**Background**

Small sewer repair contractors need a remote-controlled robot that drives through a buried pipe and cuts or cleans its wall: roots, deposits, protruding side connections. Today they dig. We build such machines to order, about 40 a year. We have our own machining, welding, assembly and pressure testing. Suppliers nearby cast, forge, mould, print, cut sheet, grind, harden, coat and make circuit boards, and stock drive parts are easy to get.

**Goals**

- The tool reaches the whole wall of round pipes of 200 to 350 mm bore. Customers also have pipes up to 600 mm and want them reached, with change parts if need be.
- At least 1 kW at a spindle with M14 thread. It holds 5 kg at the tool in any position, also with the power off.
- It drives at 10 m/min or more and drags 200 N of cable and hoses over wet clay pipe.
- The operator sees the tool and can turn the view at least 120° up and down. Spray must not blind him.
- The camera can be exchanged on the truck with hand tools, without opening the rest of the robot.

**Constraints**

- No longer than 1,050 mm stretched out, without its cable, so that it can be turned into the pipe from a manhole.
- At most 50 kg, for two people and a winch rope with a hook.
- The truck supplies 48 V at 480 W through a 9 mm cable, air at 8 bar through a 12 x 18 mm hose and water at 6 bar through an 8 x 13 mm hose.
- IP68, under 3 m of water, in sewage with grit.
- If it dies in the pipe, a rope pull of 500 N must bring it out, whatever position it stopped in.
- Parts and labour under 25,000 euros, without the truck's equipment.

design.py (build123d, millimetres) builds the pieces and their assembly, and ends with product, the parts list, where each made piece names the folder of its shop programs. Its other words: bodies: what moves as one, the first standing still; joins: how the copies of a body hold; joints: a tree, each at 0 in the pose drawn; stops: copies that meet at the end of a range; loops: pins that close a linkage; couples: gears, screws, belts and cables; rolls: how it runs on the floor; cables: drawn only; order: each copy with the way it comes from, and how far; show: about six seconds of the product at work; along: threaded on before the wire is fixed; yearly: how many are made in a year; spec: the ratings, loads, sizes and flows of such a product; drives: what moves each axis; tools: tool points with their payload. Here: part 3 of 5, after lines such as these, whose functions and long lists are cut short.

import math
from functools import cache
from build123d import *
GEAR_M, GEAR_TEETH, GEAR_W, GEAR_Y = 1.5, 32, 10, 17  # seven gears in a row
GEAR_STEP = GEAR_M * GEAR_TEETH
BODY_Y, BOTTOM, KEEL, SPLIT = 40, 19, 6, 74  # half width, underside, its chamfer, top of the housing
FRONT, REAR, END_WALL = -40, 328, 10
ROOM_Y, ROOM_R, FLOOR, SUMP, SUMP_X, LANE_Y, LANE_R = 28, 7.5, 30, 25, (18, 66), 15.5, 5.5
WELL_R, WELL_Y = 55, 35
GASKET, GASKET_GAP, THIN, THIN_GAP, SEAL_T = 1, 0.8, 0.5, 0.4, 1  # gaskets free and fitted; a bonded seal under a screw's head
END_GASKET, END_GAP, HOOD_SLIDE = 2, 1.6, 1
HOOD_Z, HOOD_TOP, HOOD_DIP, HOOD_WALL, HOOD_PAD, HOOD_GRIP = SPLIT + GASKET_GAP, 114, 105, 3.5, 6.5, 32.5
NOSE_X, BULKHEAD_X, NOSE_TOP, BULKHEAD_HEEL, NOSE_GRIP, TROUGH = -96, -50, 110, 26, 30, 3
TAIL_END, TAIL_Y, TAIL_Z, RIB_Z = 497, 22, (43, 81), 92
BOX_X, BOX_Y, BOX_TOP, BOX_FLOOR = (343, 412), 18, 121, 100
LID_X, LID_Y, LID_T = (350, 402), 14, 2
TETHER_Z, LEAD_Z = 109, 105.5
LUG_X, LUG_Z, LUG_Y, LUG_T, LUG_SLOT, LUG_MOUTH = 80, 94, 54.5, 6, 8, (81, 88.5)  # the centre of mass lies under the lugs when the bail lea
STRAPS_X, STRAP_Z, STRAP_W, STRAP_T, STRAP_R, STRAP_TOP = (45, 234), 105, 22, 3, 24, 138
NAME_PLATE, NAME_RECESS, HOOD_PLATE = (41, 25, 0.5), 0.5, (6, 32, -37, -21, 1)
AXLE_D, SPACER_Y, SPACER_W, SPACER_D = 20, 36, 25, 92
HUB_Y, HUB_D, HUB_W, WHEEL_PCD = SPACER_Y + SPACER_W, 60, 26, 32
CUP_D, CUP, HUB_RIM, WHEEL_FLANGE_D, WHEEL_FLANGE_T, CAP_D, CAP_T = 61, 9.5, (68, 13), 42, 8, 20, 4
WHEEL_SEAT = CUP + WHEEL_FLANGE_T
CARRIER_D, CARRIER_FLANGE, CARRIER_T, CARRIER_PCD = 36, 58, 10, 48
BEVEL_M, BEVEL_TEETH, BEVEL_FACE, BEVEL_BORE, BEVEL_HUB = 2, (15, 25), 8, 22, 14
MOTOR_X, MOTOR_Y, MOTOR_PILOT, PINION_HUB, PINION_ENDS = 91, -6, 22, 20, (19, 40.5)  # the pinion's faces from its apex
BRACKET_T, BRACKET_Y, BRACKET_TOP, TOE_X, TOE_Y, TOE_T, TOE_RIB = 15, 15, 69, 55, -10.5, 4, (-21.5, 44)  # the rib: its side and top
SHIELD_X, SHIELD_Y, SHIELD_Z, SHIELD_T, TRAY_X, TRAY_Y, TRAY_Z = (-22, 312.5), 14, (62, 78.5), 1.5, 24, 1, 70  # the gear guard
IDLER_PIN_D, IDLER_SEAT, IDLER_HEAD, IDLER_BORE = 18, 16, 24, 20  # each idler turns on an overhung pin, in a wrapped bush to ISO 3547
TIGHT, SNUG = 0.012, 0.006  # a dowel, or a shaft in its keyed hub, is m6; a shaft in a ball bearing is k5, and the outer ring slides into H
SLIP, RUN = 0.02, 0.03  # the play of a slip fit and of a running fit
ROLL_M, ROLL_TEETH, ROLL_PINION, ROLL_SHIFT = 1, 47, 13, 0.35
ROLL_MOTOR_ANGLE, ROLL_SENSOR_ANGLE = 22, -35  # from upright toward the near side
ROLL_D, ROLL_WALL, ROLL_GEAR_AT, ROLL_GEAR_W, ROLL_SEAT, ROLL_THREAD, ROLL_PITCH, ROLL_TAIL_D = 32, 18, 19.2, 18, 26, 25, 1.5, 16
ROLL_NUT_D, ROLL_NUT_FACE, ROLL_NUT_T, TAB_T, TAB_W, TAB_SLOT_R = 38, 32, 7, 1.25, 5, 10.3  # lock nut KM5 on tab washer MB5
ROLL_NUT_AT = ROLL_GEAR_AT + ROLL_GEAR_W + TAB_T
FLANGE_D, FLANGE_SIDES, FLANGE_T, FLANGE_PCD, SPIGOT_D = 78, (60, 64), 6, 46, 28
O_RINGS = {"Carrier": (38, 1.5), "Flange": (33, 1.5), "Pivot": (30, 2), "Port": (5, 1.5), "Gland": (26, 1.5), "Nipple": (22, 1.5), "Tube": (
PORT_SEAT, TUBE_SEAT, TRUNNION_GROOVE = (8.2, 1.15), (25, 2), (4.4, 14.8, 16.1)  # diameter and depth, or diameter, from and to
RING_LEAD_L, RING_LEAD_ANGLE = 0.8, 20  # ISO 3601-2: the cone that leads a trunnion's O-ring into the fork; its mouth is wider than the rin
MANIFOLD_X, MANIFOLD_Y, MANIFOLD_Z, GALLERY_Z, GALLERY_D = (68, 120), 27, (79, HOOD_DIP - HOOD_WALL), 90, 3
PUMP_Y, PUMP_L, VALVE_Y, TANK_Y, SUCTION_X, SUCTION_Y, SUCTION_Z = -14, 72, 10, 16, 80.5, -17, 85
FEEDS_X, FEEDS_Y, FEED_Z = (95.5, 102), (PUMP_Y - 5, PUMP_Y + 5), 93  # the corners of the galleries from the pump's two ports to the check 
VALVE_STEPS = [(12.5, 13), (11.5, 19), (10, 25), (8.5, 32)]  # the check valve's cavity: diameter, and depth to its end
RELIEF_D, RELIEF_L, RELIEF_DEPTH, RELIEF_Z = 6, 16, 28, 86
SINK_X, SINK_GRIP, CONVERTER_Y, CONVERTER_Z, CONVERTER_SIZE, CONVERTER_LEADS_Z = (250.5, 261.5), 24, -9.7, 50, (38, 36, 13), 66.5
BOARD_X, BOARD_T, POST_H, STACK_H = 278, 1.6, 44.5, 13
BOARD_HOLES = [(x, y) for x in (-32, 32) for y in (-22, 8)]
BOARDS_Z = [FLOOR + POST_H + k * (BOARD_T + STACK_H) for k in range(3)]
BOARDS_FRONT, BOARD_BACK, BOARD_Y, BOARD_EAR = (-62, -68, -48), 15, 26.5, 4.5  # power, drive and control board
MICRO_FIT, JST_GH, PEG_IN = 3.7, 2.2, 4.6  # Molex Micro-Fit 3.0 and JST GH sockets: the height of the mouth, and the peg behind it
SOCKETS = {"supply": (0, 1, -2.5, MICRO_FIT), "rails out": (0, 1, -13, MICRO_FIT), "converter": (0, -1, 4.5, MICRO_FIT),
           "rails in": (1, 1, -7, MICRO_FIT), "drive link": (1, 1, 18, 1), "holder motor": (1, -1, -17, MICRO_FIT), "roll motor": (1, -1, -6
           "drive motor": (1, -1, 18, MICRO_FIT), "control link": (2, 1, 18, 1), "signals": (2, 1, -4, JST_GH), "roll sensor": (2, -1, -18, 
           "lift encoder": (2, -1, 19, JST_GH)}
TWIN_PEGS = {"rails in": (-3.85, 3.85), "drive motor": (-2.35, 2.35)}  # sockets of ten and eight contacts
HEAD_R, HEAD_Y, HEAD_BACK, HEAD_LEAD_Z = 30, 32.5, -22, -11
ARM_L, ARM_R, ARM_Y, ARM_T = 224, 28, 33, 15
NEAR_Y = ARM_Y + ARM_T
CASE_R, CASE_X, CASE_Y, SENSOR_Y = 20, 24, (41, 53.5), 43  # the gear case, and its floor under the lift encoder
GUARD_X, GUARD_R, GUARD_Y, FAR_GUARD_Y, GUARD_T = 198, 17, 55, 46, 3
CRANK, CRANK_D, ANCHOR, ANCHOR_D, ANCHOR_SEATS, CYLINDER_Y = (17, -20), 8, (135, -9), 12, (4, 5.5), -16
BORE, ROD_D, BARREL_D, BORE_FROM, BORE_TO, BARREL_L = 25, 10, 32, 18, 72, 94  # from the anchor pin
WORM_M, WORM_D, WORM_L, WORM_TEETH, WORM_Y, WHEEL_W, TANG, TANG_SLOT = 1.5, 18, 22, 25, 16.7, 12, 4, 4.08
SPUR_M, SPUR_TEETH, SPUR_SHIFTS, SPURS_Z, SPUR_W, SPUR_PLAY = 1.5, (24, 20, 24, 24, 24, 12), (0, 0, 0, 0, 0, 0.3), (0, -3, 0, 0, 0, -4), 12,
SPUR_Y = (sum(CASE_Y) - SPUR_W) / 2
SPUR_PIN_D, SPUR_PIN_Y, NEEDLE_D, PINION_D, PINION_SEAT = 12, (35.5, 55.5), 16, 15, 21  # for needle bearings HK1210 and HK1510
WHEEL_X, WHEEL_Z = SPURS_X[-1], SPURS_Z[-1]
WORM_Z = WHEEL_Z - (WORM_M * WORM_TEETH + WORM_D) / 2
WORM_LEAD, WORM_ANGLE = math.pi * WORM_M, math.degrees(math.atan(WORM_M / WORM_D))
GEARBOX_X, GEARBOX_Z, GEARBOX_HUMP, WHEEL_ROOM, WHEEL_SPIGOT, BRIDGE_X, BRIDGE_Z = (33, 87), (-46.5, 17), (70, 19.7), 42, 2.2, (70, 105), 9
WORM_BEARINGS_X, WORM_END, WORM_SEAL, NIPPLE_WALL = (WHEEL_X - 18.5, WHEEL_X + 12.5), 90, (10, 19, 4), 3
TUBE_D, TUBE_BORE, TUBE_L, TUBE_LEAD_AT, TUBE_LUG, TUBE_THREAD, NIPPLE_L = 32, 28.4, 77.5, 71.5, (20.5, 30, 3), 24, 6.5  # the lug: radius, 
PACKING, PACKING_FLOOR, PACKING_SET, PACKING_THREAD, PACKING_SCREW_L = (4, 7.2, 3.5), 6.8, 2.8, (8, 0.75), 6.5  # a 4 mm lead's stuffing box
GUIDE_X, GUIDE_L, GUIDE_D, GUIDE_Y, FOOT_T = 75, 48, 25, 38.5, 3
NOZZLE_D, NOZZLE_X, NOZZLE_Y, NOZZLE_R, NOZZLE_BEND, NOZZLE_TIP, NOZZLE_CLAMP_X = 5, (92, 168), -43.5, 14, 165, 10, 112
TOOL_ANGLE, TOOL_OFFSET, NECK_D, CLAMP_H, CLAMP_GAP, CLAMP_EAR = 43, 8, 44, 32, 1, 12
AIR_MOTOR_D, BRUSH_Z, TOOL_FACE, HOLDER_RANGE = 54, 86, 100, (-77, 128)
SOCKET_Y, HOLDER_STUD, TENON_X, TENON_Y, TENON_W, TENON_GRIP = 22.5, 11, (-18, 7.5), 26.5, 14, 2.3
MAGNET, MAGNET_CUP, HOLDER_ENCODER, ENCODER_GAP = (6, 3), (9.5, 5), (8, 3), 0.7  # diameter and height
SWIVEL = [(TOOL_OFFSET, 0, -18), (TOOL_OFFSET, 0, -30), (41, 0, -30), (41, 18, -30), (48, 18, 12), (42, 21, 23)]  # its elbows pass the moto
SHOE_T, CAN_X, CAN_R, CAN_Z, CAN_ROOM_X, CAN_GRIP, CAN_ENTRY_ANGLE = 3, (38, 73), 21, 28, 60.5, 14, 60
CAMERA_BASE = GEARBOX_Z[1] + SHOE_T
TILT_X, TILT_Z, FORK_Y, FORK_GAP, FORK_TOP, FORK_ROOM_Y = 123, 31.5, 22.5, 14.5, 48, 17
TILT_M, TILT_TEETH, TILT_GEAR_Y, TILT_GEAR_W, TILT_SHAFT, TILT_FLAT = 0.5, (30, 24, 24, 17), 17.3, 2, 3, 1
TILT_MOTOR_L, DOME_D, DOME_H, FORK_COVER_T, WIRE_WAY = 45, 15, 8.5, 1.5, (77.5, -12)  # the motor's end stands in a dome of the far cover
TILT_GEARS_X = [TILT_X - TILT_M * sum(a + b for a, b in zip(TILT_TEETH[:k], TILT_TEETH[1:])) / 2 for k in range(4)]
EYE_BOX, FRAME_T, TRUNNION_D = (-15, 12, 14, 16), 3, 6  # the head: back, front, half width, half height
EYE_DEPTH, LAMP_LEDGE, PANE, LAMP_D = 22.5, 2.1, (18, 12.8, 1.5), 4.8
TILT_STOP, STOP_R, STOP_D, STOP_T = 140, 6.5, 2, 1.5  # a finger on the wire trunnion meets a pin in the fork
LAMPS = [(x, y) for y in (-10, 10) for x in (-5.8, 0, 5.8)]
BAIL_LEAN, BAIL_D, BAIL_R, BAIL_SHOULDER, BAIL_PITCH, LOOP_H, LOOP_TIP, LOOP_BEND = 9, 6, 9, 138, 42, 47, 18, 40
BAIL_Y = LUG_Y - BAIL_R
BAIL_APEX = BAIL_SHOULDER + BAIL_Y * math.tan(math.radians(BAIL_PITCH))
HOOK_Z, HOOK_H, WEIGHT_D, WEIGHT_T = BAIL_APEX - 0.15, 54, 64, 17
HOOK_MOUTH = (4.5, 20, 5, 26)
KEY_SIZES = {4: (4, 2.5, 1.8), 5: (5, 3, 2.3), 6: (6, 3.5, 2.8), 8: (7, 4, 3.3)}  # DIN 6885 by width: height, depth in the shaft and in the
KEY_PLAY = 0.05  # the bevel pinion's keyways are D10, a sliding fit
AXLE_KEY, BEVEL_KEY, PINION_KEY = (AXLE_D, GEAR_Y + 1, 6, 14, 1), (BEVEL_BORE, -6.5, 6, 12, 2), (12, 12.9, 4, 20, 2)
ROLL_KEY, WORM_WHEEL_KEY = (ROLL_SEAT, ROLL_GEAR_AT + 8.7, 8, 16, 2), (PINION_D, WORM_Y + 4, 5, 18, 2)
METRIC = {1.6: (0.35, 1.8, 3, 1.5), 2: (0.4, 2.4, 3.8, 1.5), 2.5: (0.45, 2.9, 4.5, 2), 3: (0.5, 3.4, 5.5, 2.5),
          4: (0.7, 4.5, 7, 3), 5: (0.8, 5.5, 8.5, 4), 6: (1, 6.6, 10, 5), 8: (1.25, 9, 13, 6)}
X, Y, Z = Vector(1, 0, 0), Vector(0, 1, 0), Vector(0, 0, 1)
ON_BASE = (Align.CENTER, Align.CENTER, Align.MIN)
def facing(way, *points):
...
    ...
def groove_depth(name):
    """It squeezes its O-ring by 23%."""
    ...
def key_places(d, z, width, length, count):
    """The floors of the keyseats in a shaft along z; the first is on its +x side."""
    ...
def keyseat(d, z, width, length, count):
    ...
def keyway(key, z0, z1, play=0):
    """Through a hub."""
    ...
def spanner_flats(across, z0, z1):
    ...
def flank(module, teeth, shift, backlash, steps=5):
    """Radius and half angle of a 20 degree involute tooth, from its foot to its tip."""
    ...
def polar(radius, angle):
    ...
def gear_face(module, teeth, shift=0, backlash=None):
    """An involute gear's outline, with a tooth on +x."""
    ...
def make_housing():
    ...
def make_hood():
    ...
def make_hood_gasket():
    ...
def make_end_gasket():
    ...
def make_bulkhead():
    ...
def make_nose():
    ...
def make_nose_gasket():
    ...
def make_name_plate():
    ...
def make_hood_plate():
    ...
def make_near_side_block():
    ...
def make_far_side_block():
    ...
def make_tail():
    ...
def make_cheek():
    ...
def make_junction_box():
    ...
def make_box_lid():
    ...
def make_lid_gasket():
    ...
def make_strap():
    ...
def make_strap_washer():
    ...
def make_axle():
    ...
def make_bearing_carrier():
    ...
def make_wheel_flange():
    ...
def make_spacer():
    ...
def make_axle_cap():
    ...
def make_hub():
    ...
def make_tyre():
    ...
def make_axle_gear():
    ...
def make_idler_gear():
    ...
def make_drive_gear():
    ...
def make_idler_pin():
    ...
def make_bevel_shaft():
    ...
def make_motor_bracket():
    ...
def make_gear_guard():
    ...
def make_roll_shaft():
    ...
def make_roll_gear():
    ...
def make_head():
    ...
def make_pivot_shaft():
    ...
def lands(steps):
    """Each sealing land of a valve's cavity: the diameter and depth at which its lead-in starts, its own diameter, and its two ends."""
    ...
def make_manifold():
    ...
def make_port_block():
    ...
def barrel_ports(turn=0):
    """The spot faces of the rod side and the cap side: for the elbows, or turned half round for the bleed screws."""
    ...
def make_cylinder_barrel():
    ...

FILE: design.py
def make_camera_fork():
    back, radius = CAN_X[1], TILT_Z - CAMERA_BASE
    with BuildPart() as fork:
        with BuildSketch(at_y(FORK_Y)):
            outline((back, CAMERA_BASE), (TILT_X, CAMERA_BASE), (TILT_X, TILT_Z + radius), (94, FORK_TOP), (back, FORK_TOP))
            disc(TILT_X, TILT_Z, radius)
        extrude(amount=2 * FORK_Y)
        with BuildSketch(at_x(back)):
            outline((-FORK_Y, 0), (FORK_Y, 0), (FORK_Y, FORK_TOP, 4.5), (-FORK_Y, FORK_TOP, 4.5))
        extrude(amount=TILT_X, mode=Mode.INTERSECT)
        with BuildSketch():
            rect(96, ARM_L, -FORK_GAP, FORK_GAP, 5.2)
        extrude(amount=FORK_TOP, mode=Mode.SUBTRACT)
        with BuildSketch(at_y(FORK_Y), at_y(-FORK_ROOM_Y)):  # gears on the near side, wires on the far side
            oval(TILT_GEARS_X[-1], TILT_X, TILT_Z, 4.5)
            for x, teeth in zip(TILT_GEARS_X, TILT_TEETH):
                disc(x, TILT_Z, max(TILT_M * teeth / 2 + 1.1, 7))
        with BuildSketch(at_y(-FORK_ROOM_Y)):  # the wires' way round the motor
            oval(WIRE_WAY[0] + 0.5, TILT_GEARS_X[-1], TILT_Z, 3.2)
            disc(TILT_GEARS_X[-1], TILT_Z, 8.5)
        extrude(amount=FORK_Y - FORK_ROOM_Y, mode=Mode.SUBTRACT)
        trunnion, *idlers, motor = facing(Y, *[(x, FORK_ROOM_Y, TILT_Z) for x in TILT_GEARS_X])
        reamed([trunnion], TRUNNION_D, 2 * FORK_Y)
        with Locations(*sunk(TRUNNION_MOUTHS.values(), RING_LEAD_L)):  # lead-ins with blended edges; the O-rings go in greased
            Cone(TRUNNION_D / 2, TRUNNION_D / 2 + RING_LEAD_L * math.tan(math.radians(RING_LEAD_ANGLE)), RING_LEAD_L, align=ON_BASE, mode=Mode.SUBTRACT)
        reamed([motor], 12, 2 * FORK_Y)
        reamed(idlers, 2 + RUN, 7)
        reamed([STOP_PIN], STOP_D + RUN, FORK_ROOM_Y - FORK_GAP)
        drilled(facing(-X, (back, WIRE_WAY[1], TILT_Z)), 5, WIRE_WAY[0] + 1 - back)
        bored(facing(-Y, (WIRE_WAY[0], -FORK_ROOM_Y, TILT_Z)), 4, FORK_ROOM_Y + WIRE_WAY[1] + 1)
        tapped(CAN_SCREWS, 3, 7)
        tapped(FORK_SCREWS, 3, 6)
        tapped(FORK_COVER_SCREWS, 2, 4.2)
    return fork.part


def make_fork_cover():
    with BuildPart() as cover:
        with BuildSketch():
            rect(CAN_X[1] + 0.5, TILT_X, CAMERA_BASE + 0.5, 2 * TILT_Z - CAMERA_BASE - 0.5)
            disc(TILT_X, TILT_Z, TILT_Z - CAMERA_BASE - 0.5)
        extrude(amount=FORK_COVER_T)
        cleared([Pos(hole) for hole in FORK_COVER_HOLES], 2, FORK_COVER_T)
    return cover.part


def make_domed_fork_cover():
    motor = Pos(TILT_GEARS_X[-1], TILT_Z)
    with BuildPart() as cover:
        add(make_fork_cover())
        rod(motor, DOME_D + 2.4, DOME_H)
        bored([motor * FLIP], DOME_D, DOME_H - 1.2)
    return cover.part


def camera_face():
    _, _, w, h = EYE_BOX
    outline((-w, -h, 2), (w, -h, 2), (w, h, 2), (-w, h, 2))


def make_camera_head():
    back, front, half, _ = EYE_BOX
    with BuildPart() as head:  # z looks out of the window
        with BuildSketch():
            camera_face()
        extrude(amount=back - front)
        with BuildSketch(at_z(-LAMP_LEDGE)):  # the lamp board's ledge
            RectangleRounded(18.4, 27, 2.6)
        with BuildSketch(at_z(-EYE_DEPTH)):
            RectangleRounded(18.4, 22, 3.2)
        extrude(amount=front - back, mode=Mode.SUBTRACT)
        reamed(facing(X, (half, 0, -front)), 5, 2 * half)
        tapped(FRAME_SCREWS, 1.6, 3.6)
    return head.part


def make_window_frame():
    with BuildPart() as frame:
        with BuildSketch():
            camera_face()
            RectangleRounded(16, 11, 2, mode=Mode.SUBTRACT)
        extrude(amount=FRAME_T)
        bored([Pos(lamp) * FLIP for lamp in LAMPS], LAMP_D, FRAME_T)
        with BuildSketch():  # the pane's rebate
            RectangleRounded(PANE[0] + 0.4, PANE[1] + 0.4, 2.6)
        extrude(amount=PANE[2] + 0.1, mode=Mode.SUBTRACT)
        cleared(FRAME_SCREWS, 1.6, FRAME_T)
    return frame.part


def trunnion_journal():
    """From the end that is pressed into the camera head to past the O-ring's groove."""
    wall, journal, (groove, y0, y1) = EYE_BOX[2], TRUNNION_D - RUN, TRUNNION_GROOVE
    return (pressed(5), wall - 4.5, 0.3), (pressed(5), wall), (journal, wall), (journal, y0), (groove, y0), (groove, y1), (journal, y1)


def make_drive_trunnion():
    nut = TILT_GEAR_Y + TILT_GEAR_W
    with BuildPart() as trunnion:  # M4 for the clutch nut
        turned((0, EYE_BOX[2] - 4.5), *trunnion_journal(), (TRUNNION_D - RUN, TILT_GEAR_Y), (4, TILT_GEAR_Y), (4, nut + 2.9, 0.4), (0, nut + 2.9))
    return trunnion.part


def make_wire_trunnion():
    collar, half = FORK_ROOM_Y + 0.1, 180 - TILT_STOP - math.degrees(math.asin(STOP_D / 2 / STOP_R))
    with BuildPart() as trunnion:  # the drive finds its zero by slipping its clutch with the finger against the stop pin
        with BuildSketch(at_z(collar)) as finger:
            outline((0, 0), *[tuple(polar(2 * STOP_R, 180 + s * half))[:2] for s in SIDES])
            Circle(STOP_R + 1.3, mode=Mode.INTERSECT)
            Circle(3.8)
            fillet([v for v in finger.vertices() if -4 < v.X < 0], 1.6)
            Circle(1.5, mode=Mode.SUBTRACT)
        extrude(amount=STOP_T)
        chamfer(trunnion.edges().group_by(Axis.Z)[-1].sort_by_distance((0, 0, collar))[0], 0.4)
        turned((3, EYE_BOX[2] - 4.5), *trunnion_journal(), (TRUNNION_D - RUN, collar), (3, collar))
    return trunnion.part


def small_gear(module, teeth, bore, width, shift=0):
    with BuildPart() as gear:
        extrude(gear_face(module, teeth, shift), width, dir=Z)
        reamed([FLIP], bore, width)
    return gear.part


def make_clutch_gear():
    return small_gear(TILT_M, TILT_TEETH[0], 4 + RUN, TILT_GEAR_W)


def make_tilt_idler():
    return small_gear(TILT_M, TILT_TEETH[1], 2 + RUN, 2 * TILT_GEAR_W + 0.9)

def make_tilt_pinion():
    with BuildPart() as pinion:  # a D hole for the motor's shaft
        with BuildSketch():
            add(gear_face(TILT_M, TILT_TEETH[3]))
            Circle(TILT_SHAFT / 2, mode=Mode.SUBTRACT)
            rect(TILT_FLAT, 2, -2, 2)
        extrude(amount=2 * TILT_GEAR_W)
    return pinion.part


def make_sensor_pinion():
    return small_gear(ROLL_M, ROLL_PINION, 4, 6, ROLL_SHIFT)


# ---------------------------------------------------------------- boards and bail
def bare_board(level, far=BOARD_Y):
    front = BOARDS_FRONT[level]
    pegs = [((BOARD_BACK if edge > 0 else front) - edge * PEG_IN, y + aside, 0)
            for name, (on, edge, y, height) in SOCKETS.items() if (on, height) == (level, MICRO_FIT) for aside in TWIN_PEGS.get(name, [0])]
    with BuildPart() as board:  # two ears reach the rear posts and leave room for plugs
        with BuildSketch() as plan:
            rect(front, BOARD_BACK, -BOARD_Y, far)
            for x, y in BOARD_HOLES[2:]:
                rect(BOARD_BACK, x + BOARD_EAR, y - BOARD_EAR, y + BOARD_EAR)
            fillet(plan.vertices(), 1)
            with Locations(*BOARD_HOLES):
                Circle(2.15, mode=Mode.SUBTRACT)
        extrude(amount=BOARD_T)
        if pegs:
            bored(facing(-Z, *pegs), 3, BOARD_T)
    return board.part


def make_board_post():
    with BuildPart() as post:  # M5 at its foot
        turned((0, -6), (5, -6, 0.6), (5, -1.3), (3.9, -1.3), (3.9, 0), (8, 0), (8, POST_H, 0.3), (0, POST_H))
        spanner_flats(7, POST_H - 5, POST_H)
        tapped([Pos(0, 0, POST_H)], 4, 6)
    return post.part


def make_power_board():
    return bare_board(0, SHIELD_Y - 0.5)


def make_drive_board():
    return bare_board(1)


def make_control_board():
    return bare_board(2)


def make_lamp_board():
    with BuildPart() as board:
        with BuildSketch():
            RectangleRounded(18, 26.6, 2.6)
            Circle(4.25, mode=Mode.SUBTRACT)
        extrude(amount=1)
    return board.part


def make_bail():
    outer, tip = LUG_Y + BAIL_R, polar(LOOP_TIP, 90 + LOOP_BEND)
    with BuildPart() as bail:
        with BuildLine(Plane.YZ) as path:
            FilletPolyline((-BAIL_Y, BAIL_R), (-BAIL_Y, BAIL_SHOULDER), (0, BAIL_APEX), (BAIL_Y, BAIL_SHOULDER), (BAIL_Y, BAIL_R), radius=BAIL_R)
            for s in SIDES:
                ThreePointArc((s * BAIL_Y, BAIL_R), (s * LUG_Y, 0), (s * outer, BAIL_R))
                FilletPolyline((s * outer, BAIL_R), (s * outer, LOOP_H), (s * (outer + tip.X), LOOP_H + tip.Y), radius=BAIL_R)
        wire = Wire(path.line.edges())
        with BuildSketch(Plane(wire @ 0, z_dir=wire % 0)):
            Circle(BAIL_D / 2)
        sweep(path=wire)
    return bail.part


def make_bail_bar():
    with BuildPart() as bar:
        Cylinder(BAIL_D / 2, 2 * BAIL_Y - BAIL_D)
    return bar.part


def make_hook_weight():
    with BuildPart() as weight:  # keeps the winch rope taut
        turned((0, 0), (WEIGHT_D, 0, 3), (WEIGHT_D, WEIGHT_T - 7), (WEIGHT_D - 6, WEIGHT_T - 4), (16, WEIGHT_T), (0, WEIGHT_T))
        threaded([FLIP], 8, WEIGHT_T)
    return weight.part


# ---------------------------------------------------------------- bought parts
@cache
def make_screw(standard, d, length):
    _, _, head, key = METRIC[d]
    tip = [(0, -length), (d, -length, 0.12 * d)]
    with BuildPart() as screw:
        if standard == "ISO4762":
            turned(*tip, (d, 0), (head, 0), (head, d, 0.08 * d), (0, d))
            hexagon(Pos(0, 0, 0.45 * d), key, d, Mode.SUBTRACT)
        elif standard == "ISO10642":
            turned(*tip, (d, -0.62 * d), (2.24 * d, 0), (0, 0))
            hexagon(Pos(0, 0, -0.44 * d), 0.63 * d, d, Mode.SUBTRACT)
        elif standard == "ISO7380":
            turned(*tip, (d, 0), (0, 0))
            with BuildSketch(Plane.XZ):
                with BuildLine():
                    dome = ThreePointArc((0.95 * d, 0.08 * d), (0.72 * d, 0.37 * d), (0.4 * d, 0.55 * d))
                    Polyline(dome @ 1, (0, 0.55 * d), (0, 0), (0.95 * d, 0), dome @ 0)
                make_face()
            revolve(axis=Axis.Z)
            hexagon(Pos(0, 0, 0.15 * d), 0.63 * d, d, Mode.SUBTRACT)
        else:
            turned(*tip, (d, 0), (0, 0))
            hexagon(Pos(0, 0, -0.4 * d), d / 2, d, Mode.SUBTRACT)
    return screw.part


def make_ring(bore, outside, length, edge=0):
    """A shim, washer, dowel or magnet, or a bonded seal as it is when tightened."""
    ends = [(outside, z, edge) if edge else (outside, z) for z in (0, length)]
    with BuildPart() as ring:
        turned((bore, 0), *ends, (bore, length))
    return ring.part


def make_crank_pin():
    with BuildPart() as pin:
        add(make_ring(0, CRANK_D + TIGHT, 32, 0.5))
        tapped([FLIP], 5, 8, drill=12)
    return pin.part


def make_bush(bore, seat, length):
    return make_ring(bore, pressed(seat), length)


def make_inner_ring(bore, outside, width):
    with BuildPart() as ring:
        turned((bore, 0, 0.3), (bore + 0.32 * (outside - bore), 0), (bore + 0.32 * (outside - bore), width), (bore, width, 0.3))
    return ring.part


def make_outer_ring(bore, outside, width):
    return make_ring(bore + 0.32 * (outside - bore) + 0.4, outside, width, 0.3)


def make_o_ring(name):
    bore, cord = O_RINGS[name]
    with BuildPart() as ring:
        Torus((bore + cord) / 2, cord / 2)
    return ring.part


def make_shaft_seal(d, outside, width):
    """Its air side, with the dust lip, lies on z = 0."""
    section = [(0, 0.04), (0.2, 0), (0.93, 0), (1, 0.1), (1, 0.9), (0.93, 1), (0.72, 1), (0.72, 0.28), (0.32, 0.28), (0.38, 0.9), (0.22, 0.95), (0, 0.76), (0, 0.68), (0.18, 0.24), (0, 0.1)]
    with BuildPart() as seal:
        turned(*[(d + a * (outside - d), b * width) for a, b in section])
    return seal.part


def make_key(width, length):
    with BuildPart() as key:  # DIN 6885 A
        with BuildSketch():
            SlotOverall(length, width)
        extrude(amount=KEY_SIZES[width][0])
        chamfer(key.faces().sort_by(Axis.Z)[0].edges() + key.faces().sort_by(Axis.Z)[-1].edges(), 0.3 if width > 4 else 0.2)
    return key.part


def make_nut(d, flats, height):
    with BuildPart() as nut:
        hexagon(Pos(), flats, height)
        bored([FLIP], d, height)
    return nut.part


def make_roll_nut():
    with BuildPart() as nut:  # KM5
        turned((ROLL_THREAD, 0), (ROLL_NUT_FACE, 0), (ROLL_NUT_D, 1.7), (ROLL_NUT_D, ROLL_NUT_T, 0.4), (ROLL_THREAD, ROLL_NUT_T))
        with PolarLocations(ROLL_NUT_D / 2, 4):
            Box(4, TAB_W, ROLL_NUT_T, align=ON_BASE, mode=Mode.SUBTRACT)
    return nut.part


def make_tab_washer():
    with BuildPart() as washer:  # MB5, before one outer tab is bent into the nut
        with BuildSketch():
            Circle(ROLL_NUT_FACE / 2)
            with PolarLocations(ROLL_NUT_FACE / 2 + 1.8, 13):
                Rectangle(6, TAB_W - 0.2)
            Circle(ROLL_THREAD / 2 + 0.05, mode=Mode.SUBTRACT)
            rect(0.1 - TAB_W / 2, TAB_W / 2 - 0.1, TAB_SLOT_R + 0.2, ROLL_THREAD / 2 + 1)
        extrude(amount=TAB_T)
    return washer.part


def make_standoff(height):
    with BuildPart() as standoff:
        hexagon(Pos(), 7, height)
        rod(FLIP, 4, 6)
        bored([Pos(0, 0, height)], 4, 7)
    return standoff.part


def make_gearmotor(d, gearhead, length, pilot, shaft, screws=(), thread=0):
    """The case of a planetary gear motor: its face on z = 0, gearhead, motor and encoder behind it."""
    with BuildPart() as case:
        turned((0, 0), (d, 0, 0.3), (d, -gearhead), (0.95 * d, -gearhead), (0.95 * d, -0.92 * length), (0.8 * d, -0.92 * length), (0.8 * d, -length, 0.5), (0, -length))
        if pilot:
            rod(Pos(), pilot - SLIP, 2)
        bored([Pos(0, 0, 2)], shaft + 0.06, 10)
        if screws:
            bored(screws, thread, 2.2 * thread)
    return case.part


def make_drive_motor_shaft():
    face, shoulder = [MOTOR_X - GEAR_STEP - z for z in PINION_ENDS]
    seat = PINION_KEY[0] - SLIP
    with BuildPart() as shaft:  # the pinion slides on by hand over two keys and the end screw clamps it to the shoulder, so no press force goes through the gearhead
        turned((0, -7.9), (16, -7.9), (16, shoulder), (seat, shoulder), (seat, face - 0.2, 0.4), (0, face - 0.2))
        keyseat(*PINION_KEY)
        bored([PINION_SCREW], 5, 10.5)
    return shaft.part


def make_roll_motor_pinion():
    end = FRONT - NOSE_X - ROLL_GEAR_AT
    with BuildPart() as pinion:
        turned((0, -7.9), (10, -7.9), (10, end), (6 - RUN, end), (6 - RUN, end + 6.3, 0.5), (0, end + 6.3))
        extrude(gear_face(ROLL_M, ROLL_PINION, ROLL_SHIFT).moved(Pos(0, 0, end)), ROLL_GEAR_W + 0.5, dir=-Z)
    return pinion.part


def make_holder_motor_shaft():
    with BuildPart() as shaft:
        turned((0, -7.9), (8, -7.9), (8, 9.5, 0.4), (0, 9.5))
        spanner_flats(TANG, 3, 10)
    return shaft.part


def make_tilt_motor_shaft():
    with BuildPart() as shaft:
        rod(Pos(0, 0, -8.2), TILT_SHAFT - RUN, 12.2)
        block(TILT_FLAT - RUN / 2, 2, -2, 2, 0, 5, Mode.SUBTRACT)
    return shaft.part


def make_bevel_gear(teeth, mate, key, hub, front, back, key_play=0):
    """A straight bevel gear with its apex at the origin, and its two faces at z = front and back."""
    cone, reach = math.atan2(teeth, mate), BEVEL_M * math.hypot(teeth, mate) / 2
    virtual, toe = teeth / math.cos(cone), 1 - BEVEL_FACE / reach
    root, side = flank(BEVEL_M, virtual, 0, 0.2, 4)
    side = [(root - 0.4, side[0][1]), *side]

    def heel(r, angle=0):
        rise = r - BEVEL_M * virtual / 2
        return polar(reach * math.sin(cone) + rise * math.cos(cone), 0) + Vector(0, r * math.sin(math.radians(angle)), reach * math.cos(cone) - rise * math.sin(cone))

    corners = [heel(r, -a) for r, a in side] + [heel(r, a) for r, a in reversed(side)]
    tooth = Solid.make_loft([Wire.make_polygon([p * f for p in corners]) for f in (0.999, toe + 0.001)], ruled=True)
    foot, rim, bore = heel(root), heel(root - 2), key[0]
    with BuildPart() as gear:
        turned((bore, front), (2 * foot.X * front / foot.Z, front), (2 * foot.X, foot.Z), (2 * rim.X, rim.Z), (hub, rim.Z), (hub, back), (bore, back))
        with PolarLocations(0, teeth):
            add(tooth)
        keyway(key, 0, back, key_play)
    return gear.part


def make_worm():
    rear, front = [x - WHEEL_X for x in WORM_BEARINGS_X]
    tip, root, slope, end = WORM_D / 2 + WORM_M, WORM_D / 2 - 1.2 * WORM_M, math.tan(math.radians(20)), WORM_END - WHEEL_X
    gap = [(r, WORM_LEAD / 4 + (r - WORM_D / 2) * slope) for r in (root, tip + 0.3)]
    with BuildPart() as turn:
        with BuildLine():
            Helix(WORM_LEAD, WORM_LEAD, WORM_D / 2)
        with BuildSketch(Plane.XZ):
            outline(*[(r, -w) for r, w in gap], *reversed(gap))
        sweep(is_frenet=True)
    with BuildPart() as worm:  # one start, right-handed; the slot takes the gearmotor's tang
        turned((0, rear + 0.2), (10, rear + 0.2, 0.5), (10, rear + 6), (13, rear + 6), (13, -WORM_L / 2), (2 * tip, -WORM_L / 2, 1.5), (2 * tip, WORM_L / 2, 1.5),
               (13, WORM_L / 2), (13, front), (10 + SNUG, front), (10 + SNUG, end - 1.3), (8.5, end), (0, end))
        for k in range(-3, 3):
            with Locations((0, 0, k * WORM_LEAD)):
                add(turn.part, mode=Mode.SUBTRACT)
        block(-6, 6, -TANG_SLOT / 2, TANG_SLOT / 2, end - 6.5, end, Mode.SUBTRACT)
    return worm.part


def make_worm_wheel():
    centres, end = WHEEL_Z - WORM_Z, ARM_Y - WHEEL_SPIGOT - 0.2 - WORM_Y
    root, side = flank(WORM_M, WORM_TEETH, 0, 0.2, 4)
    side = [(root, side[0][1]), *side, (side[-1][0] + 0.3, side[-1][1] - 0.5), (WHEEL_ROOM / 2, side[-1][1] - 0.5)]
    with BuildPart() as gap:  # the hobbed flanks that wrap round the worm
        with BuildSketch():
            outline(*[tuple(polar(r, s * (180 / WORM_TEETH - half)))[:2] for s in SIDES for r, half in side[::-s]])
        revolve(axis=Axis((centres + 5, 0, 0), Y))
        Box(WHEEL_ROOM, WHEEL_ROOM, WHEEL_W + 1, mode=Mode.INTERSECT)
    with BuildPart() as wheel:  # throated
        turned((0, -WHEEL_W / 2), (WHEEL_ROOM - 0.5, -WHEEL_W / 2), (WHEEL_ROOM - 0.5, WHEEL_W / 2), (28, WHEEL_W / 2), (28, end, 0.5), (0, end))
        Torus(centres, WORM_D / 2 - WORM_M, mode=Mode.SUBTRACT)
        with PolarLocations(0, WORM_TEETH, 180 / WORM_TEETH):
            add(gap.part.rotate(Axis.X, -WORM_ANGLE), mode=Mode.SUBTRACT)
        bored([Pos(0, 0, end)], PINION_D, end + WHEEL_W / 2, 0.4)
        keyway(WORM_WHEEL_KEY, -WHEEL_W / 2, end)
    return wheel.part


def make_cartridge(thread, stud, flats, d, length, nose=(), bore=0):
    """A screw-in unit (valve, sensor, fitting, gland): its thread below z = 0, a hexagon and a round body above."""
    with BuildPart() as unit:
        turned((0, -stud), (thread, -stud, 0.4), (thread, 0), (d, 0), (d, length, 0.06 * d), (0, length))
        if flats:
            hexagon(Pos(), flats, min(5, length / 2))
        for _, _, land, start, _ in lands(nose):  # each land with its seal
            rod(FLIP, land - 2, start)
            rod(FLIP * Pos(0, 0, start), land - RUN, 2.5)
        if bore:
            bored([Pos(0, 0, length)], bore, length + stud)
    return unit.part


def make_roll_sensor():
    with BuildPart() as sensor:
        add(make_cartridge(10, 8, 0, 20, 24))
        bored([Pos(0, 0, -8) * FLIP], 4.1, 14)
    return sensor.part


def make_elbow(thread, stud, size, height, reach, bore):
    """A swivel elbow: its stud below z = 0, its outlet along +x."""
    outlet = spot(X, 0, 0, height - size / 2)
    with BuildPart() as elbow:
        turned((0, -stud), (thread, -stud, 0.3), (thread, 0), (size, 0), (size, height, 0.8), (0, height))
        rod(outlet, size - 1.8, reach)
        rod(outlet, bore, reach, Mode.SUBTRACT)
        rod(Pos(0, 0, -stud), bore + 0.4, stud + height - size / 2 + bore / 2 + 0.2, Mode.SUBTRACT)
    return elbow.part


def make_camera_socket():
    """An angled bulkhead socket: its stud below z = 0, its M12 x 1 coupling thread along +x."""
    with BuildPart() as socket:
        turned((0, -6), (12, -6, 0.4), (12, 0), (15, 0), (15, 15, 0.8), (0, 15))
        rod(CAMERA_COUPLING * FLIP, 12, CAMERA_COUPLING.position.X)
    return socket.part


def make_camera_plug():
    with BuildPart() as plug:
        turned((0, 0), (12, 0), (12, -6), (14.5, -6, 0.4), (14.5, 5, 0.4), (13, 5), (13, 20), (8, CAMERA_PLUG_L), (0, CAMERA_PLUG_L))
    return plug.part


def make_lead_plug():
    """An angled plug with an M8 x 1 coupling nut below z = 0; its lead leaves along +x."""
    with BuildPart() as plug:
        turned((0, 0), (8, 0), (8, -4), (10, -4, 0.3), (10, 3), (9, 3), (9, 10.5, 1), (0, 10.5))
        rod(spot(X, 0, 0, LEAD_PLUG_END[2]), 7, LEAD_PLUG_END[0])
    return plug.part


def make_screw_plug():
    with BuildPart() as plug:  # DIN 906
        turned((0, -8), (8, -8, 0.8), (8, 0), (0, 0))
        hexagon(Pos(0, 0, -4), 4, 4, Mode.SUBTRACT)
    return plug.part


def make_converter():
    with BuildPart() as converter:  # its baseplate lies on z = 0
        add(make_module(*CONVERTER_SIZE))
        counterbored(CONVERTER_SCREWS, 3, 5, CONVERTER_SIZE[2])
    return converter.part


def make_pump():
    with BuildPart() as pump:
        with BuildSketch():
            RectangleRounded(22, 26, 2)
        extrude(amount=4)
        turned((0, 4), (20, 4), (20, 22), (19, 22), (19, 24), (20, 24), (20, PUMP_L, 1), (0, PUMP_L))
        cleared(PUMP_SCREWS, 3, 4)
        bored([Pos(z - GALLERY_Z, PUMP_Y - y, 0) * FLIP for y, z in ((FEEDS_Y[0], FEED_Z), (FEEDS_Y[1], FEED_Z), (SUCTION_Y, SUCTION_Z))], GALLERY_D, 3)
    return pump.part


def make_module(length, width, height, screws=(), d=0, flange=0):
    """A potted module on z = 0, with a flange under its screws."""
    with BuildPart() as module:
        with BuildSketch():
            RectangleRounded(length, width, 1.5)
        extrude(amount=height)
        if screws:
            with BuildSketch():
                oval(*screws, 0, d + 0.5)
            extrude(amount=flange)
            cleared([Pos(x, 0, 0) for x in screws], d, flange)
    return module.part


def make_camera_module():
    with BuildPart() as module:
        Box(14, 16, 8, align=ON_BASE)
        turned((0, 8), (10, 8), (10, 17), (8, 17), (8, 22.4, 0.5), (0, 22.4))
    return module.part


def make_pane():
    with BuildPart() as pane:
        with BuildSketch():
            RectangleRounded(*PANE[:2], 2.6)
        extrude(amount=PANE[2])
    return pane.part


def make_lamp():
    with BuildPart() as lamp:
        turned((0, 0), (3.8, 0), (3.8, 1), (3, 1), (3, 5.3, 0.9), (0, 5.3))
    return lamp.part


def make_rod_seal():
    with BuildPart() as seal:  # its lips look toward -z
        turned((ROD_D - 0.4, 0), (12, 0), (14, 2.8), (16, 0), (18.4, 0), (17.8, 5), (ROD_D + 0.2, 5))
    return seal.part


def make_rod_wiper():
    with BuildPart() as wiper:
        turned((13, 0), (16, 0, 0.3), (16, 3), (13, 3), (ROD_D + 0.6, 4.3), (ROD_D - 0.2, 4.3), (ROD_D + 0.4, 3), (13, 1.8))
    return wiper.part


def make_air_motor():
    d, base = AIR_MOTOR_D, SWIVEL[0][2]
    with BuildPart() as motor:
        turned((0, base), (NECK_D, base, 1), (NECK_D, CLAMP_H / 2), (d, CLAMP_H / 2, 1), (d, 42), (d - 1.5, 42.6), (d, 43.2), (d, 66), (d + 2, 66), (d + 2, 70, 1),
               (d - 6, 70), (d - 8, 78), (30, 81), (0, 81))
        bored([Pos(0, 0, 81)], 17.06, 20)
        bored([Pos(0, 0, base) * FLIP], 16.66, 12)  # G3/8
        case_screw = Rot(0, 0, 100) * spot(X, d / 2, 0, 24)
        bored([case_screw], 5.5, 0.6)
        hexagon(case_screw * FLIP, 2.5, 2.5, Mode.SUBTRACT)
        for angle in (-22, 0, 22):  # exhaust slots
            with BuildSketch(Plane(Rot(0, 0, angle) * spot(X, d / 2 - 3, 0, 29))):
                SlotOverall(20, 5)
            extrude(amount=4, mode=Mode.SUBTRACT)
    return motor.part


def make_spindle():
    with BuildPart() as spindle:  # M14
        turned((0, 61.1), (17, 61.1), (17, 81.5), (24, 81.5), (24, BRUSH_Z), (14, BRUSH_Z), (14, TOOL_FACE - 2, 1), (0, TOOL_FACE - 2))
        hexagon(Pos(0, 0, TOOL_FACE - 7), 6, 5, Mode.SUBTRACT)
    return spindle.part


def make_wire_brush():
    with BuildPart() as brush:  # two rows of twisted knots
        turned((30, 0), (43, 0), (43, 8), (30, 4))
        for start, z, rise in ((0, 2.4, 90), (9, 4.4, 76)):
            with Locations(*[p * Rot(0, 0, 22) * Rot(0, rise, 0) for p in bolt_circle(39, 20, z, start)]):
                Cone(1.5, 2.9, 16, align=ON_BASE)
    return brush.part


def make_brush_cup():
    with BuildPart() as cup:
        turned((14, 0), (30, 0), (30, 4), (43, 8), (45, 13), (42, 13.5), (27, 7), (20, 7), (19, 10), (14, 10))
    return cup.part


def make_air_swivel():
    points = [Vector(p) for p in SWIVEL]
    legs = [(Plane(a, z_dir=b - a).location, (b - a).length) for a, b in zip(points, points[1:])]
    with BuildPart() as swivel:
        rod(Pos(points[0]), 16.66, 9)  # G3/8
        with Locations(*points[1:-1]):
            Sphere(8.6, rotation=(20, 30, 40))
        for leg, length in legs:
            rod(leg, 14, length)
        hexagon(legs[0][0], 19, 5)
        for leg, length in (legs[1], legs[3]):
            hexagon(leg * Pos(0, 0, 10), 17, 6)
            rod(leg * Pos(0, 0, 18), 18, length - 28)
        with Locations(*points[1:-1]):
            Sphere(6, rotation=(20, 30, 40), mode=Mode.SUBTRACT)
        for leg, length in legs:
            rod(leg, 9, length, Mode.SUBTRACT)
        rod(Pos(points[0]), 9, 9, Mode.SUBTRACT)
    return swivel.part


def make_hose_end(*steps, bore):
    """A ferrule or coupling along z, from the end of its hose."""
    with BuildPart() as end:
        turned((bore, 0), *steps, (bore, steps[-1][1]))
    return end.part


def make_air_plug():
    with BuildPart() as plug:
        add(make_hose_end((20, 0, 0.5), (20, 22, 2), (11, 22), (11, 26), (13, 27), (13, 29), (10, 31), (10, 35), bore=7))
        with Locations(*bolt_circle(20, 12, 2)):  # the crimp's ribs
            Box(1.6, 3, 16, align=ON_BASE, mode=Mode.SUBTRACT)
    return plug.part


def make_water_union():
    with BuildPart() as union:
        turned((NOZZLE_D, 0), (15, 0), (15, 7), (13, 7), (13, 18), (8, 26), (8, 31), (NOZZLE_D, 31))
        rod(spot(Y, 9, -6, 3.5), 6, 12)
    return union.part


def make_eye_bolt():
    with BuildPart() as bolt:
        turned((0, -10), (6, -10, 0.6), (6, 0), (16, 0), (13, 5), (0, 5))
        with Locations(spot(Y, 0, 0, 13)):
            Torus(10, 3)
    return bolt.part


def make_lead_eye():
    with BuildPart() as eye:
        turned((0, -6), (3, -6, 0.3), (3, 1.2), (0, 1.2))
        with Locations(spot(X, 0, 0, 4.8)):
            Torus(3.8, 0.8)
    return eye.part


def make_tether_clamp():
    with BuildPart() as clamp:
        add(make_hose_end((18, 0, 1), (18, 8), (21, 10), (21, 36, 3), bore=9))
        with Locations(TETHER_LINK * Pos(0, LINK_WIRE - LINK_R, 0) * Rot(0, 90, 0)):
            Torus(LINK_R + 0.1, LINK_WIRE / 2)
    return clamp.part


def hook_face():
    """A pear-shaped ring round the origin."""
    with BuildSketch() as ring:
        Circle(15)
        outline((-14.3, 4.5), (14.3, 4.5), (4, HOOK_H - 15), (-4, HOOK_H - 15))
        Circle(7, mode=Mode.SUBTRACT)
        outline((-6.6, 2.3), (7, 0), (10, 9), (4.5, 27), mode=Mode.SUBTRACT)
    return ring.sketch


def make_hook():
    with BuildPart() as hook:
        with BuildSketch(at_y(3)):
            add(hook_face())
            rect(*HOOK_MOUTH, mode=Mode.SUBTRACT)
        extrude(amount=6)
        turned((0, HOOK_H - 22), (10, HOOK_H - 22, 2), (10, HOOK_H), (8, HOOK_H), (8, HOOK_H + 8, 0.6), (0, HOOK_H + 8))
    return hook.part


def make_hook_latch():
    with BuildPart() as latch:
        with BuildSketch(at_y(2)):
            add(hook_face())
            rect(*HOOK_MOUTH, mode=Mode.INTERSECT)
        extrude(amount=4)
    return latch.part


def make_rope_terminal():
    with BuildPart() as terminal:
        turned((0, -8), (8, -8, 0.6), (8, 0), (11, 0), (11, 2), (4.5, 3), (4.5, 38), (9, 38, 1), (9, 50, 1), (0, 50))
    return terminal.part


# ---------------------------------------------------------------- assembly
CAP, FLAT, BUTTON = "ISO4762", "ISO10642", "ISO7380"
HUBS, WHEEL_SEATS = sunk(CORNERS, -HUB_Y), sunk(CORNERS, -SPACER_Y - WHEEL_SEAT)
NIPPLE = WORM * Pos(0, 0, GEARBOX_X[1])
HOLDER_MOTOR = NIPPLE * Pos(0, 0, NIPPLE_L)
TILT_MOTOR = ARM * spot(Y, TILT_GEARS_X[3], FORK_ROOM_Y, TILT_Z)
HOLDER_PIN = HOLDER * spot(-Y, 0, 0, 0)
PIVOT_ENDS = [ARM * spot(s * Y, 0, 0, 0) for s in (1, -1)]
CYLINDER_PORTS, BLEEDERS = within([BARREL], barrel_ports()), within([BARREL], barrel_ports(180))  # oil goes in at the hood and is bled with the head upside down
PORT_ELBOW = PORT_FITTINGS[0] * Rot(0, 0, -90)
CAMERA_SOCKET, LEAD_SOCKETS = CAMERA_ENTRY * Rot(0, 0, 5), [ENCODER_ENTRY * Rot(0, 0, 40), NIPPLE * TUBE_ENTRY]
LEAD_PLUGS, STUFFING_BOXES = sunk(LEAD_SOCKETS, -LEAD_SOCKET_H), sunk([HEAD * HEAD_ENTRY, ARM * CASE_ENTRY], PACKING_FLOOR)
AIR_PLUG = Plane((324, -95, 104), z_dir=(14, -30, -4)).location
WATER_COUPLING = Plane((353, -73, 50), z_dir=(-1, -16, -22)).location
TETHER_CLAMP = Plane((303, -184, 20), x_dir=(17, -38, 0), z_dir=(-38, -17, -7)).location
# Each screw: standard, thread, length, and where its head bears. All are A2-70. Screws, nuts, posts, the rod eye and the hook's two studs are set
# with medium thread lock; gallery plugs and oil fittings with hydraulic thread sealant.
SCREWS = {
    "Tail screw": (BUTTON, 6, 20, sunk(TAIL_SCREWS, -END_WALL - SEAL_T)),
    "Bulkhead screw": (CAP, 6, 12, sunk(BULKHEAD_SCREWS, -3.5)),
    "Nose screw": (CAP, 5, 40, sunk(NOSE_SCREWS, -NOSE_GRIP - SEAL_T)),
    "Roll motor screw": (FLAT, 3, 16, sunk(within([ROLL_MOTOR * FLIP], ROLL_MOTOR_SCREWS), -END_WALL)),
    "Flange screw": (FLAT, 5, 16, sunk(within([ROLL], FLANGE_SCREWS), -FLANGE_T)),
    "Carrier screw": (CAP, 3, 10, sunk(within(CORNERS, CARRIER_SCREWS), -6.5)),
    "Axle screw": (FLAT, 6, 16, sunk(WHEEL_SEATS, -CAP_T)),
    "Wheel cap screw": (CAP, 5, 35, sunk(within(HUBS, WHEEL_SCREWS[::2]), 5.5 - HUB_W)),
    "Wheel flat screw": (FLAT, 5, 40, sunk(within(HUBS, WHEEL_SCREWS[1::2]), -HUB_W)),
    "Drive motor screw": (CAP, 4, 16, sunk(within([DRIVE_MOTOR], DRIVE_MOTOR_SCREWS), 5 - BRACKET_T)),
    "Pinion screw": (BUTTON, 5, 10, sunk([DRIVE_SHAFT * PINION_SCREW], -PINION_WASHER[2])),
    "Bracket screw": (CAP, 5, 45, sunk(BRACKET_SCREWS, FLOOR - BRACKET_TOP)),
    "Toe screw": (CAP, 5, 10, sunk([TOE_SCREW], -TOE_T)),
    "Gear guard screw": (BUTTON, 3, 6, sunk(SHIELD_SCREWS, BRACKET_TOP - TRAY_Z - SHIELD_T)),
    "Heat sink screw": (CAP, 5, 30, sunk(SINK_SCREWS, -SINK_GRIP)),
    "Converter screw": (CAP, 3, 10, sunk(within([CONVERTER], CONVERTER_SCREWS), -5)),
    "Board screw": (BUTTON, 4, 6, sunk(POSTS, FLOOR - BOARDS_Z[2] - BOARD_T)),
    "Pump screw": (CAP, 3, 10, sunk(within([PUMP], PUMP_SCREWS), -4)),
    "Gallery plug": ("ISO4026", 5, 5, GALLERY_PLUGS),
    "Port block screw": (CAP, 4, 20, sunk(PORT_SCREWS, -13)),
    "Short hood screw": (CAP, 4, 30, sunk(HOOD_LOW, -23.5)),
    "Long hood screw": (CAP, 4, 40, sunk(HOOD_HIGH, -HOOD_GRIP - SEAL_T)),
    "Hood tie screw": (CAP, 4, 16, sunk(HOOD_TIES, BULKHEAD_X - FRONT)),
    "Hood plate screw": (BUTTON, 3, 6, sunk(PLATE_SCREWS, -HOOD_PLATE[4])),
    "Blanking screw": (FLAT, 3, 6, HOOD_BLANKS + within([ARM], ARM_BLANKS)),
    "Bleed screw": (BUTTON, 5, 6, sunk(BLEEDERS, -SEAL_T)),
    "Box screw": (CAP, 4, 16, sunk(BOX_SCREWS, RIB_Z - BOX_FLOOR - SEAL_T)),

    "Lid screw": (BUTTON, 2.5, 6, sunk(LID_SCREWS, -LID_T - THIN_GAP)),
    "Cheek screw": (BUTTON, 4, 10, sunk(RIB_SCREWS, BOX_Y - TAIL_Y)),
    "Side block screw": (CAP, 6, 12, sunk(BLOCK_SCREWS[-1] + BLOCK_SCREWS[1], -5)),
    "Strap screw": (FLAT, 5, 12, sunk(STRAP_SCREWS, -STRAP_T - 3.5)),
    "Holder motor screw": (CAP, 2, 6, sunk(within([HOLDER_MOTOR * FLIP], HOLDER_MOTOR_SCREWS), -NIPPLE_WALL)),
    "Worm housing screw": (FLAT, 4, 16, sunk(within([ARM], GEARBOX_SCREWS), ARM_Y - CASE_Y[0])),
    "Tube screw": (CAP, 4, 10, sunk([NIPPLE * TUBE_SCREW], -TUBE_LUG[2])),
    "Tenon screw": (BUTTON, 5, 12, sunk([HOLDER * TENON_SCREW], -TENON_GRIP)),
    "Bridge screw": (FLAT, 4, 25, sunk(within([ARM], BRIDGE_SCREWS), ARM_Y - FAR_GUARD_Y)),
    "Clip screw": (FLAT, 3, 20, sunk(within([ARM], CLIP_SCREWS), ARM_Y - FAR_GUARD_Y)),
    "Far cover screw": (FLAT, 3, 8, sunk(within([ARM], FAR_COVER_SCREWS), FAR_GUARD_Y - NEAR_Y)),
    "Anchor screw": (FLAT, 5, 16, sunk([ARM * ANCHOR_SCREW], -6)),
    "Lift sensor screw": (CAP, 3, 10, sunk(within([ARM], SENSOR_SCREWS), -5)),
    "Cover screw": (CAP, 3, 10, sunk(within([ARM], COVER_SCREWS), -4)),
    "Guard screw": (FLAT, 3, 16, sunk(within([ARM], GUARD_SCREWS), NEAR_Y - GUARD_Y - GUARD_T)),
    "Far guard screw": (FLAT, 3, 10, sunk(within([ARM], FAR_GUARD_SCREWS), -GUARD_T)),
    "Guide screw": (FLAT, 3, 8, sunk(within([ARM], GUIDE_SCREWS), -FOOT_T)),
    "Nozzle screw": (CAP, 3, 10, sunk(within([ARM], NOZZLE_SCREWS), -5)),
    "Clamp screw": (CAP, 4, 16, sunk(within([HOLDER], CLAMP_SCREWS), -9)),
    "Shoe screw": (CAP, 4, 8, sunk(within([ARM], SHOE_SCREWS), -SHOE_T)),
    "Fork screw": (FLAT, 3, 8, sunk(within([ARM], FORK_SCREWS), -SHOE_T)),
    "Can screw": (CAP, 3, 20, sunk(within([ARM], CAN_SCREWS), -CAN_GRIP)),
    "Fork cover screw": (CAP, 2, 5, sunk(within([ARM], FORK_COVER_SCREWS), -FORK_COVER_T)),
    "Frame screw": (CAP, 1.6, 6, sunk(within([LENS], FRAME_SCREWS), -FRAME_T)),
}


def copies(piece, places, lift=0):
    return [place * Pos(0, 0, lift) * piece for place in places]


def keyed(shafts, d, z, width, length, count):
    return copies(make_key(width, length), within(shafts, key_places(d, z, width, length, count)))


def in_groove(name, faces):
    return copies(make_o_ring(name), faces, -groove_depth(name) / 2)


def screws(name):
    *size, places = SCREWS[name]
    return copies(make_screw(*size), places)


if __name__ == "__main__":
    assembly = Compound(children=[
        Pos() * make_housing(),  # Housing-1
        Pos() * make_hood(),  # Hood-1
        Pos(0, 0, SPLIT - 0.1) * make_hood_gasket(),  # Hood gasket-1
        HOOD_DOWEL * Pos(0, 0, -8) * make_ring(0, 4 + TIGHT, 12, 0.4),  # Hood dowel-1
        Pos() * make_hood_plate(),  # Hood plate-1
        at_x(FRONT - (END_GAP + END_GASKET) / 2).location * make_end_gasket(),  # End gasket-1
        Pos() * make_bulkhead(),  # Bulkhead-1
        Pos() * make_nose(),  # Nose-1
        at_x(BULKHEAD_X - THIN_GAP - 0.05).location * make_nose_gasket(),  # Nose gasket-1
        *copies(make_ring(5.7, 9, SEAL_T), NOSE_SCREWS, NOSE_GRIP),  # Nose screw seal
        *copies(make_ring(6.7, 11, SEAL_T), TAIL_SCREWS, END_WALL),  # Tail screw seal
        *copies(make_ring(4.5, 7, SEAL_T), sunk(BOX_SCREWS, RIB_Z - BOX_FLOOR) + sunk(HOOD_HIGH, -HOOD_GRIP)),  # Small screw seal
        LEAD_EYE * make_lead_eye(),  # Lead eye-1
        NAME_SEAT * make_name_plate(),  # Name plate-1
        Pos() * make_near_side_block(),  # Near side block-1
        Pos() * make_far_side_block(),  # Far side block-1
        Pos() * make_tail(),  # Tail-1
        *copies(make_cheek(), [at_y(y).location for y in (-BOX_Y, TAIL_Y)]),  # Cheek
        Pos() * make_junction_box(),  # Junction box-1
        Pos(0, 0, BOX_TOP - 0.05) * make_lid_gasket(),  # Lid gasket-1
        Pos(0, 0, BOX_TOP + THIN_GAP) * make_box_lid(),  # Box lid-1
        Pos(376, 0, BOX_FLOOR) * make_module(18, 14, 13),  # Terminal strip-1
        spot(X, BOX_X[1], 0, TETHER_Z) * make_cartridge(16, 8, 22, 21, 24, bore=9),  # Tether gland-1
        *copies(make_cartridge(10, 5, 13, 12, 7, bore=6), [spot(-X, BOX_X[0], 0, LEAD_Z), SUPPLY_ENTRY]),  # Lead gland
        TETHER_CLAMP * make_tether_clamp(),  # Tether clamp-1
        TOW_EYE * make_eye_bolt(),  # Tow eye-1
        CAMERA_SOCKET * make_camera_socket(),  # Camera socket-1
        CAMERA_SOCKET * CAMERA_COUPLING * make_camera_plug(),  # Camera plug-1
        *copies(make_cartridge(8, 5, 10, 8, LEAD_SOCKET_H), LEAD_SOCKETS),  # Lead socket
        *copies(make_lead_plug(), LEAD_PLUGS),  # Lead plug
        FILL_VALVE * make_cartridge(10, 6, 12, 8, 9),  # Fill valve-1
        *copies(make_strap(), [Pos(x, 0, STRAP_Z) for x in STRAPS_X]),  # Strap
        *copies(make_strap_washer(), STRAP_SCREWS, STRAP_T),  # Strap washer
        AIR_PLUG * make_air_plug(),  # Air plug-1
        WATER_COUPLING * make_hose_end((15, 0, 0.5), (15, 14), (20, 14, 1), (20, 19), (18, 20), (22, 21), (22, 32, 1.5), bore=8),  # Water coupling-1

        *copies(make_axle(), AXLES),  # Axle
        *copies(make_axle_gear(), AXLES, GEAR_Y),  # Axle gear
        *keyed(AXLES, *AXLE_KEY),  # Axle key
        *copies(make_ring(20.1, 24, 1), AXLES, GEAR_Y + GEAR_W),  # Axle shim
        *copies(make_bearing_carrier(), CORNERS),  # Bearing carrier
        *in_groove("Carrier", within(CORNERS, [CARRIER_FACE])),  # Carrier O-ring
        *copies(make_inner_ring(20, 32, 7), CORNERS, ROOM_Y),  # Axle bearing inner
        *copies(make_outer_ring(20, 32, 7), CORNERS, ROOM_Y),  # Axle bearing outer
        *copies(make_shaft_seal(20, 35, 7), within(CORNERS, [Pos(0, 0, WELL_Y + CARRIER_T - 1) * FLIP])),  # Axle seal
        *copies(make_wheel_flange(), WHEEL_SEATS, -WHEEL_FLANGE_T),  # Wheel flange
        *copies(make_spacer(), CORNERS, SPACER_Y),  # Spacer
        *copies(make_axle_cap(), WHEEL_SEATS),  # Axle cap
        *copies(make_hub(), HUBS),  # Hub
        *copies(make_tyre(), HUBS),  # Tyre
        *copies(make_idler_gear(), [p * Rot(0, 0, k % 2 * 180 / GEAR_TEETH) for k, p in enumerate(IDLERS)]),  # Idler gear
        *copies(make_bush(IDLER_PIN_D, IDLER_BORE, GEAR_W), IDLERS),  # Idler bush
        *copies(make_idler_pin(), IDLERS),  # Idler pin
        *copies(make_ring(IDLER_PIN_D + 0.1, 25, 1), IDLERS, GEAR_W),  # Idler shim
        *copies(make_ring(10.1, 16, 1), [CLUSTER * Pos(0, 0, GEAR_Y + z) for z in (GEAR_W, -BEVEL_HUB - 1.1)]),  # Gear shim
        CLUSTER * make_bevel_shaft(),  # Bevel shaft-1
        CLUSTER * Pos(0, 0, GEAR_Y) * make_drive_gear(),  # Drive gear-1
        *copies(make_bush(10, 12, 10), [CLUSTER * Pos(0, 0, z) for z in (0, -BEVEL_HUB)], GEAR_Y),  # Drive gear bush
        *keyed([CLUSTER * Pos(0, 0, GEAR_Y)], *BEVEL_KEY),  # Bevel key
        CLUSTER * Pos(0, 0, MOTOR_Y) * make_bevel_gear(*BEVEL_TEETH[::-1], BEVEL_KEY, 36, 12.4, GEAR_Y - MOTOR_Y),  # Bevel wheel-1
        DRIVE_SHAFT * Pos(0, 0, MOTOR_X - GEAR_STEP) * FLIP * make_bevel_gear(*BEVEL_TEETH, PINION_KEY, PINION_HUB - 2 * RUN, *PINION_ENDS, KEY_PLAY),  # Bevel pinion-1
        *keyed([DRIVE_SHAFT], *PINION_KEY),  # Pinion key
        DRIVE_SHAFT * PINION_SCREW * make_ring(*PINION_WASHER),  # Pinion washer-1
        DRIVE_MOTOR * Pos(0, 0, BRACKET_T - 10) * make_bush(PINION_HUB, MOTOR_PILOT, 10),  # Pinion bush-1
        DRIVE_MOTOR * make_gearmotor(42, 70, 150, MOTOR_PILOT, 16, DRIVE_MOTOR_SCREWS, 4),  # Drive motor-1
        DRIVE_SHAFT * make_drive_motor_shaft(),  # Drive motor shaft-1
        Pos() * make_motor_bracket(),  # Motor bracket-1
        *copies(make_ring(0, 4 + TIGHT, 20, 0.4), BRACKET_DOWELS, -6),  # Bracket dowel
        Pos() * make_gear_guard(),  # Gear guard-1

        ROLL * make_roll_shaft(),  # Roll shaft-1
        ROLL * Pos(0, 0, -1) * make_ring(ROLL_D + 0.2, 58, 1),  # Roll thrust washer-1
        ROLL * Pos(0, 0, 0.3) * make_shaft_seal(ROLL_D, 42, 5),  # Roll seal-1
        ROLL * Pos(0, 0, ROLL_WALL - 12) * make_bush(ROLL_D, ROLL_D + 4, 12),  # Front roll bush-1
        ROLL * Pos(0, 0, BULKHEAD_X - NOSE_X) * make_bush(16, 18, 10),  # Rear roll bush-1
        ROLL * Pos(0, 0, ROLL_GEAR_AT) * make_roll_gear(),  # Roll gear-1
        *keyed([ROLL], *ROLL_KEY),  # Roll key
        ROLL * Pos(0, 0, ROLL_GEAR_AT - 1.05) * make_ring(ROLL_D + 0.1, 45, 1),  # Roll shim-1
        ROLL * Pos(0, 0, ROLL_NUT_AT - TAB_T) * make_tab_washer(),  # Roll tab washer-1
        ROLL * Pos(0, 0, ROLL_NUT_AT) * make_roll_nut(),  # Roll nut-1
        ROLL_MOTOR * FLIP * make_gearmotor(32, 48, 94, 17, 10, ROLL_MOTOR_HOLES, 3),  # Roll motor-1
        ROLL_MOTOR * meshing(ROLL_MOTOR_ANGLE, ROLL_TEETH, ROLL_PINION) * FLIP * make_roll_motor_pinion(),  # Roll motor pinion-1
        ROLL_SENSOR * make_roll_sensor(),  # Roll potentiometer-1
        ROLL_SENSOR * Pos(0, 0, -24) * make_ring(0, 4 - RUN, 29.9),  # Roll potentiometer shaft-1
        ROLL_SENSOR * meshing(ROLL_SENSOR_ANGLE, ROLL_TEETH, ROLL_PINION) * Pos(0, 0, -24) * make_sensor_pinion(),  # Sensor pinion-1
        HEAD * make_head(),  # Head-1
        *in_groove("Flange", [HEAD * FLANGE_FACE]),  # Flange O-ring
        *in_groove("Pivot", within([HEAD], PIVOT_FACES)),  # Pivot O-ring
        HEAD * spot(Y, 0, 0, 0) * make_pivot_shaft(),  # Pivot shaft-1
        *copies(make_ring(0, *MAGNET), [HEAD * spot(Y, 0, SENSOR_Y - 0.5, 0), HOLDER_SHAFT * Pos(0, 0, SPUR_Y + SPUR_W)], -MAGNET[1]),  # Sensor magnet
        HEAD * spot(Y, CRANK[0], 0.5 - HEAD_Y, CRANK[1]) * make_crank_pin(),  # Crank pin-1

        Pos() * make_manifold(),  # Manifold-1
        PUMP * make_pump(),  # Hydraulic pump-1
        spot(X, MANIFOLD_X[1], VALVE_Y, GALLERY_Z) * make_cartridge(14, 7, 17, 15, 14, nose=VALVE_STEPS),  # Check valve-1
        *copies(make_ring(0, pressed(RELIEF_D), RELIEF_L, 0.5), RELIEF_BORES, 0.5 - RELIEF_DEPTH),  # Relief valve
        *copies(make_screw_plug(), RELIEF_BORES, 0.5),  # Relief plug
        spot(-X, MANIFOLD_X[0], TANK_Y, GALLERY_Z) * make_cartridge(14, 7, 0, 21, 70),  # Oil reservoir-1
        *in_groove("Port", MANIFOLD_PORTS + PORT_SCREWS + BLOCK_PORTS + [OIL_FILLER]),  # Port O-ring
        OIL_FILLER * Pos(0, 0, HOOD_WALL) * make_cartridge(5, 9, 8, 6, 6),  # Oil fill valve-1
        Pos() * make_port_block(),  # Port block-1
        *copies(make_cartridge(5, 4, 9, 8, 11, bore=2.5), [CYLINDER_PORTS[0], PORT_FITTINGS[1]]),  # Oil fitting
        BARREL * make_cylinder_barrel(),  # Cylinder barrel-1
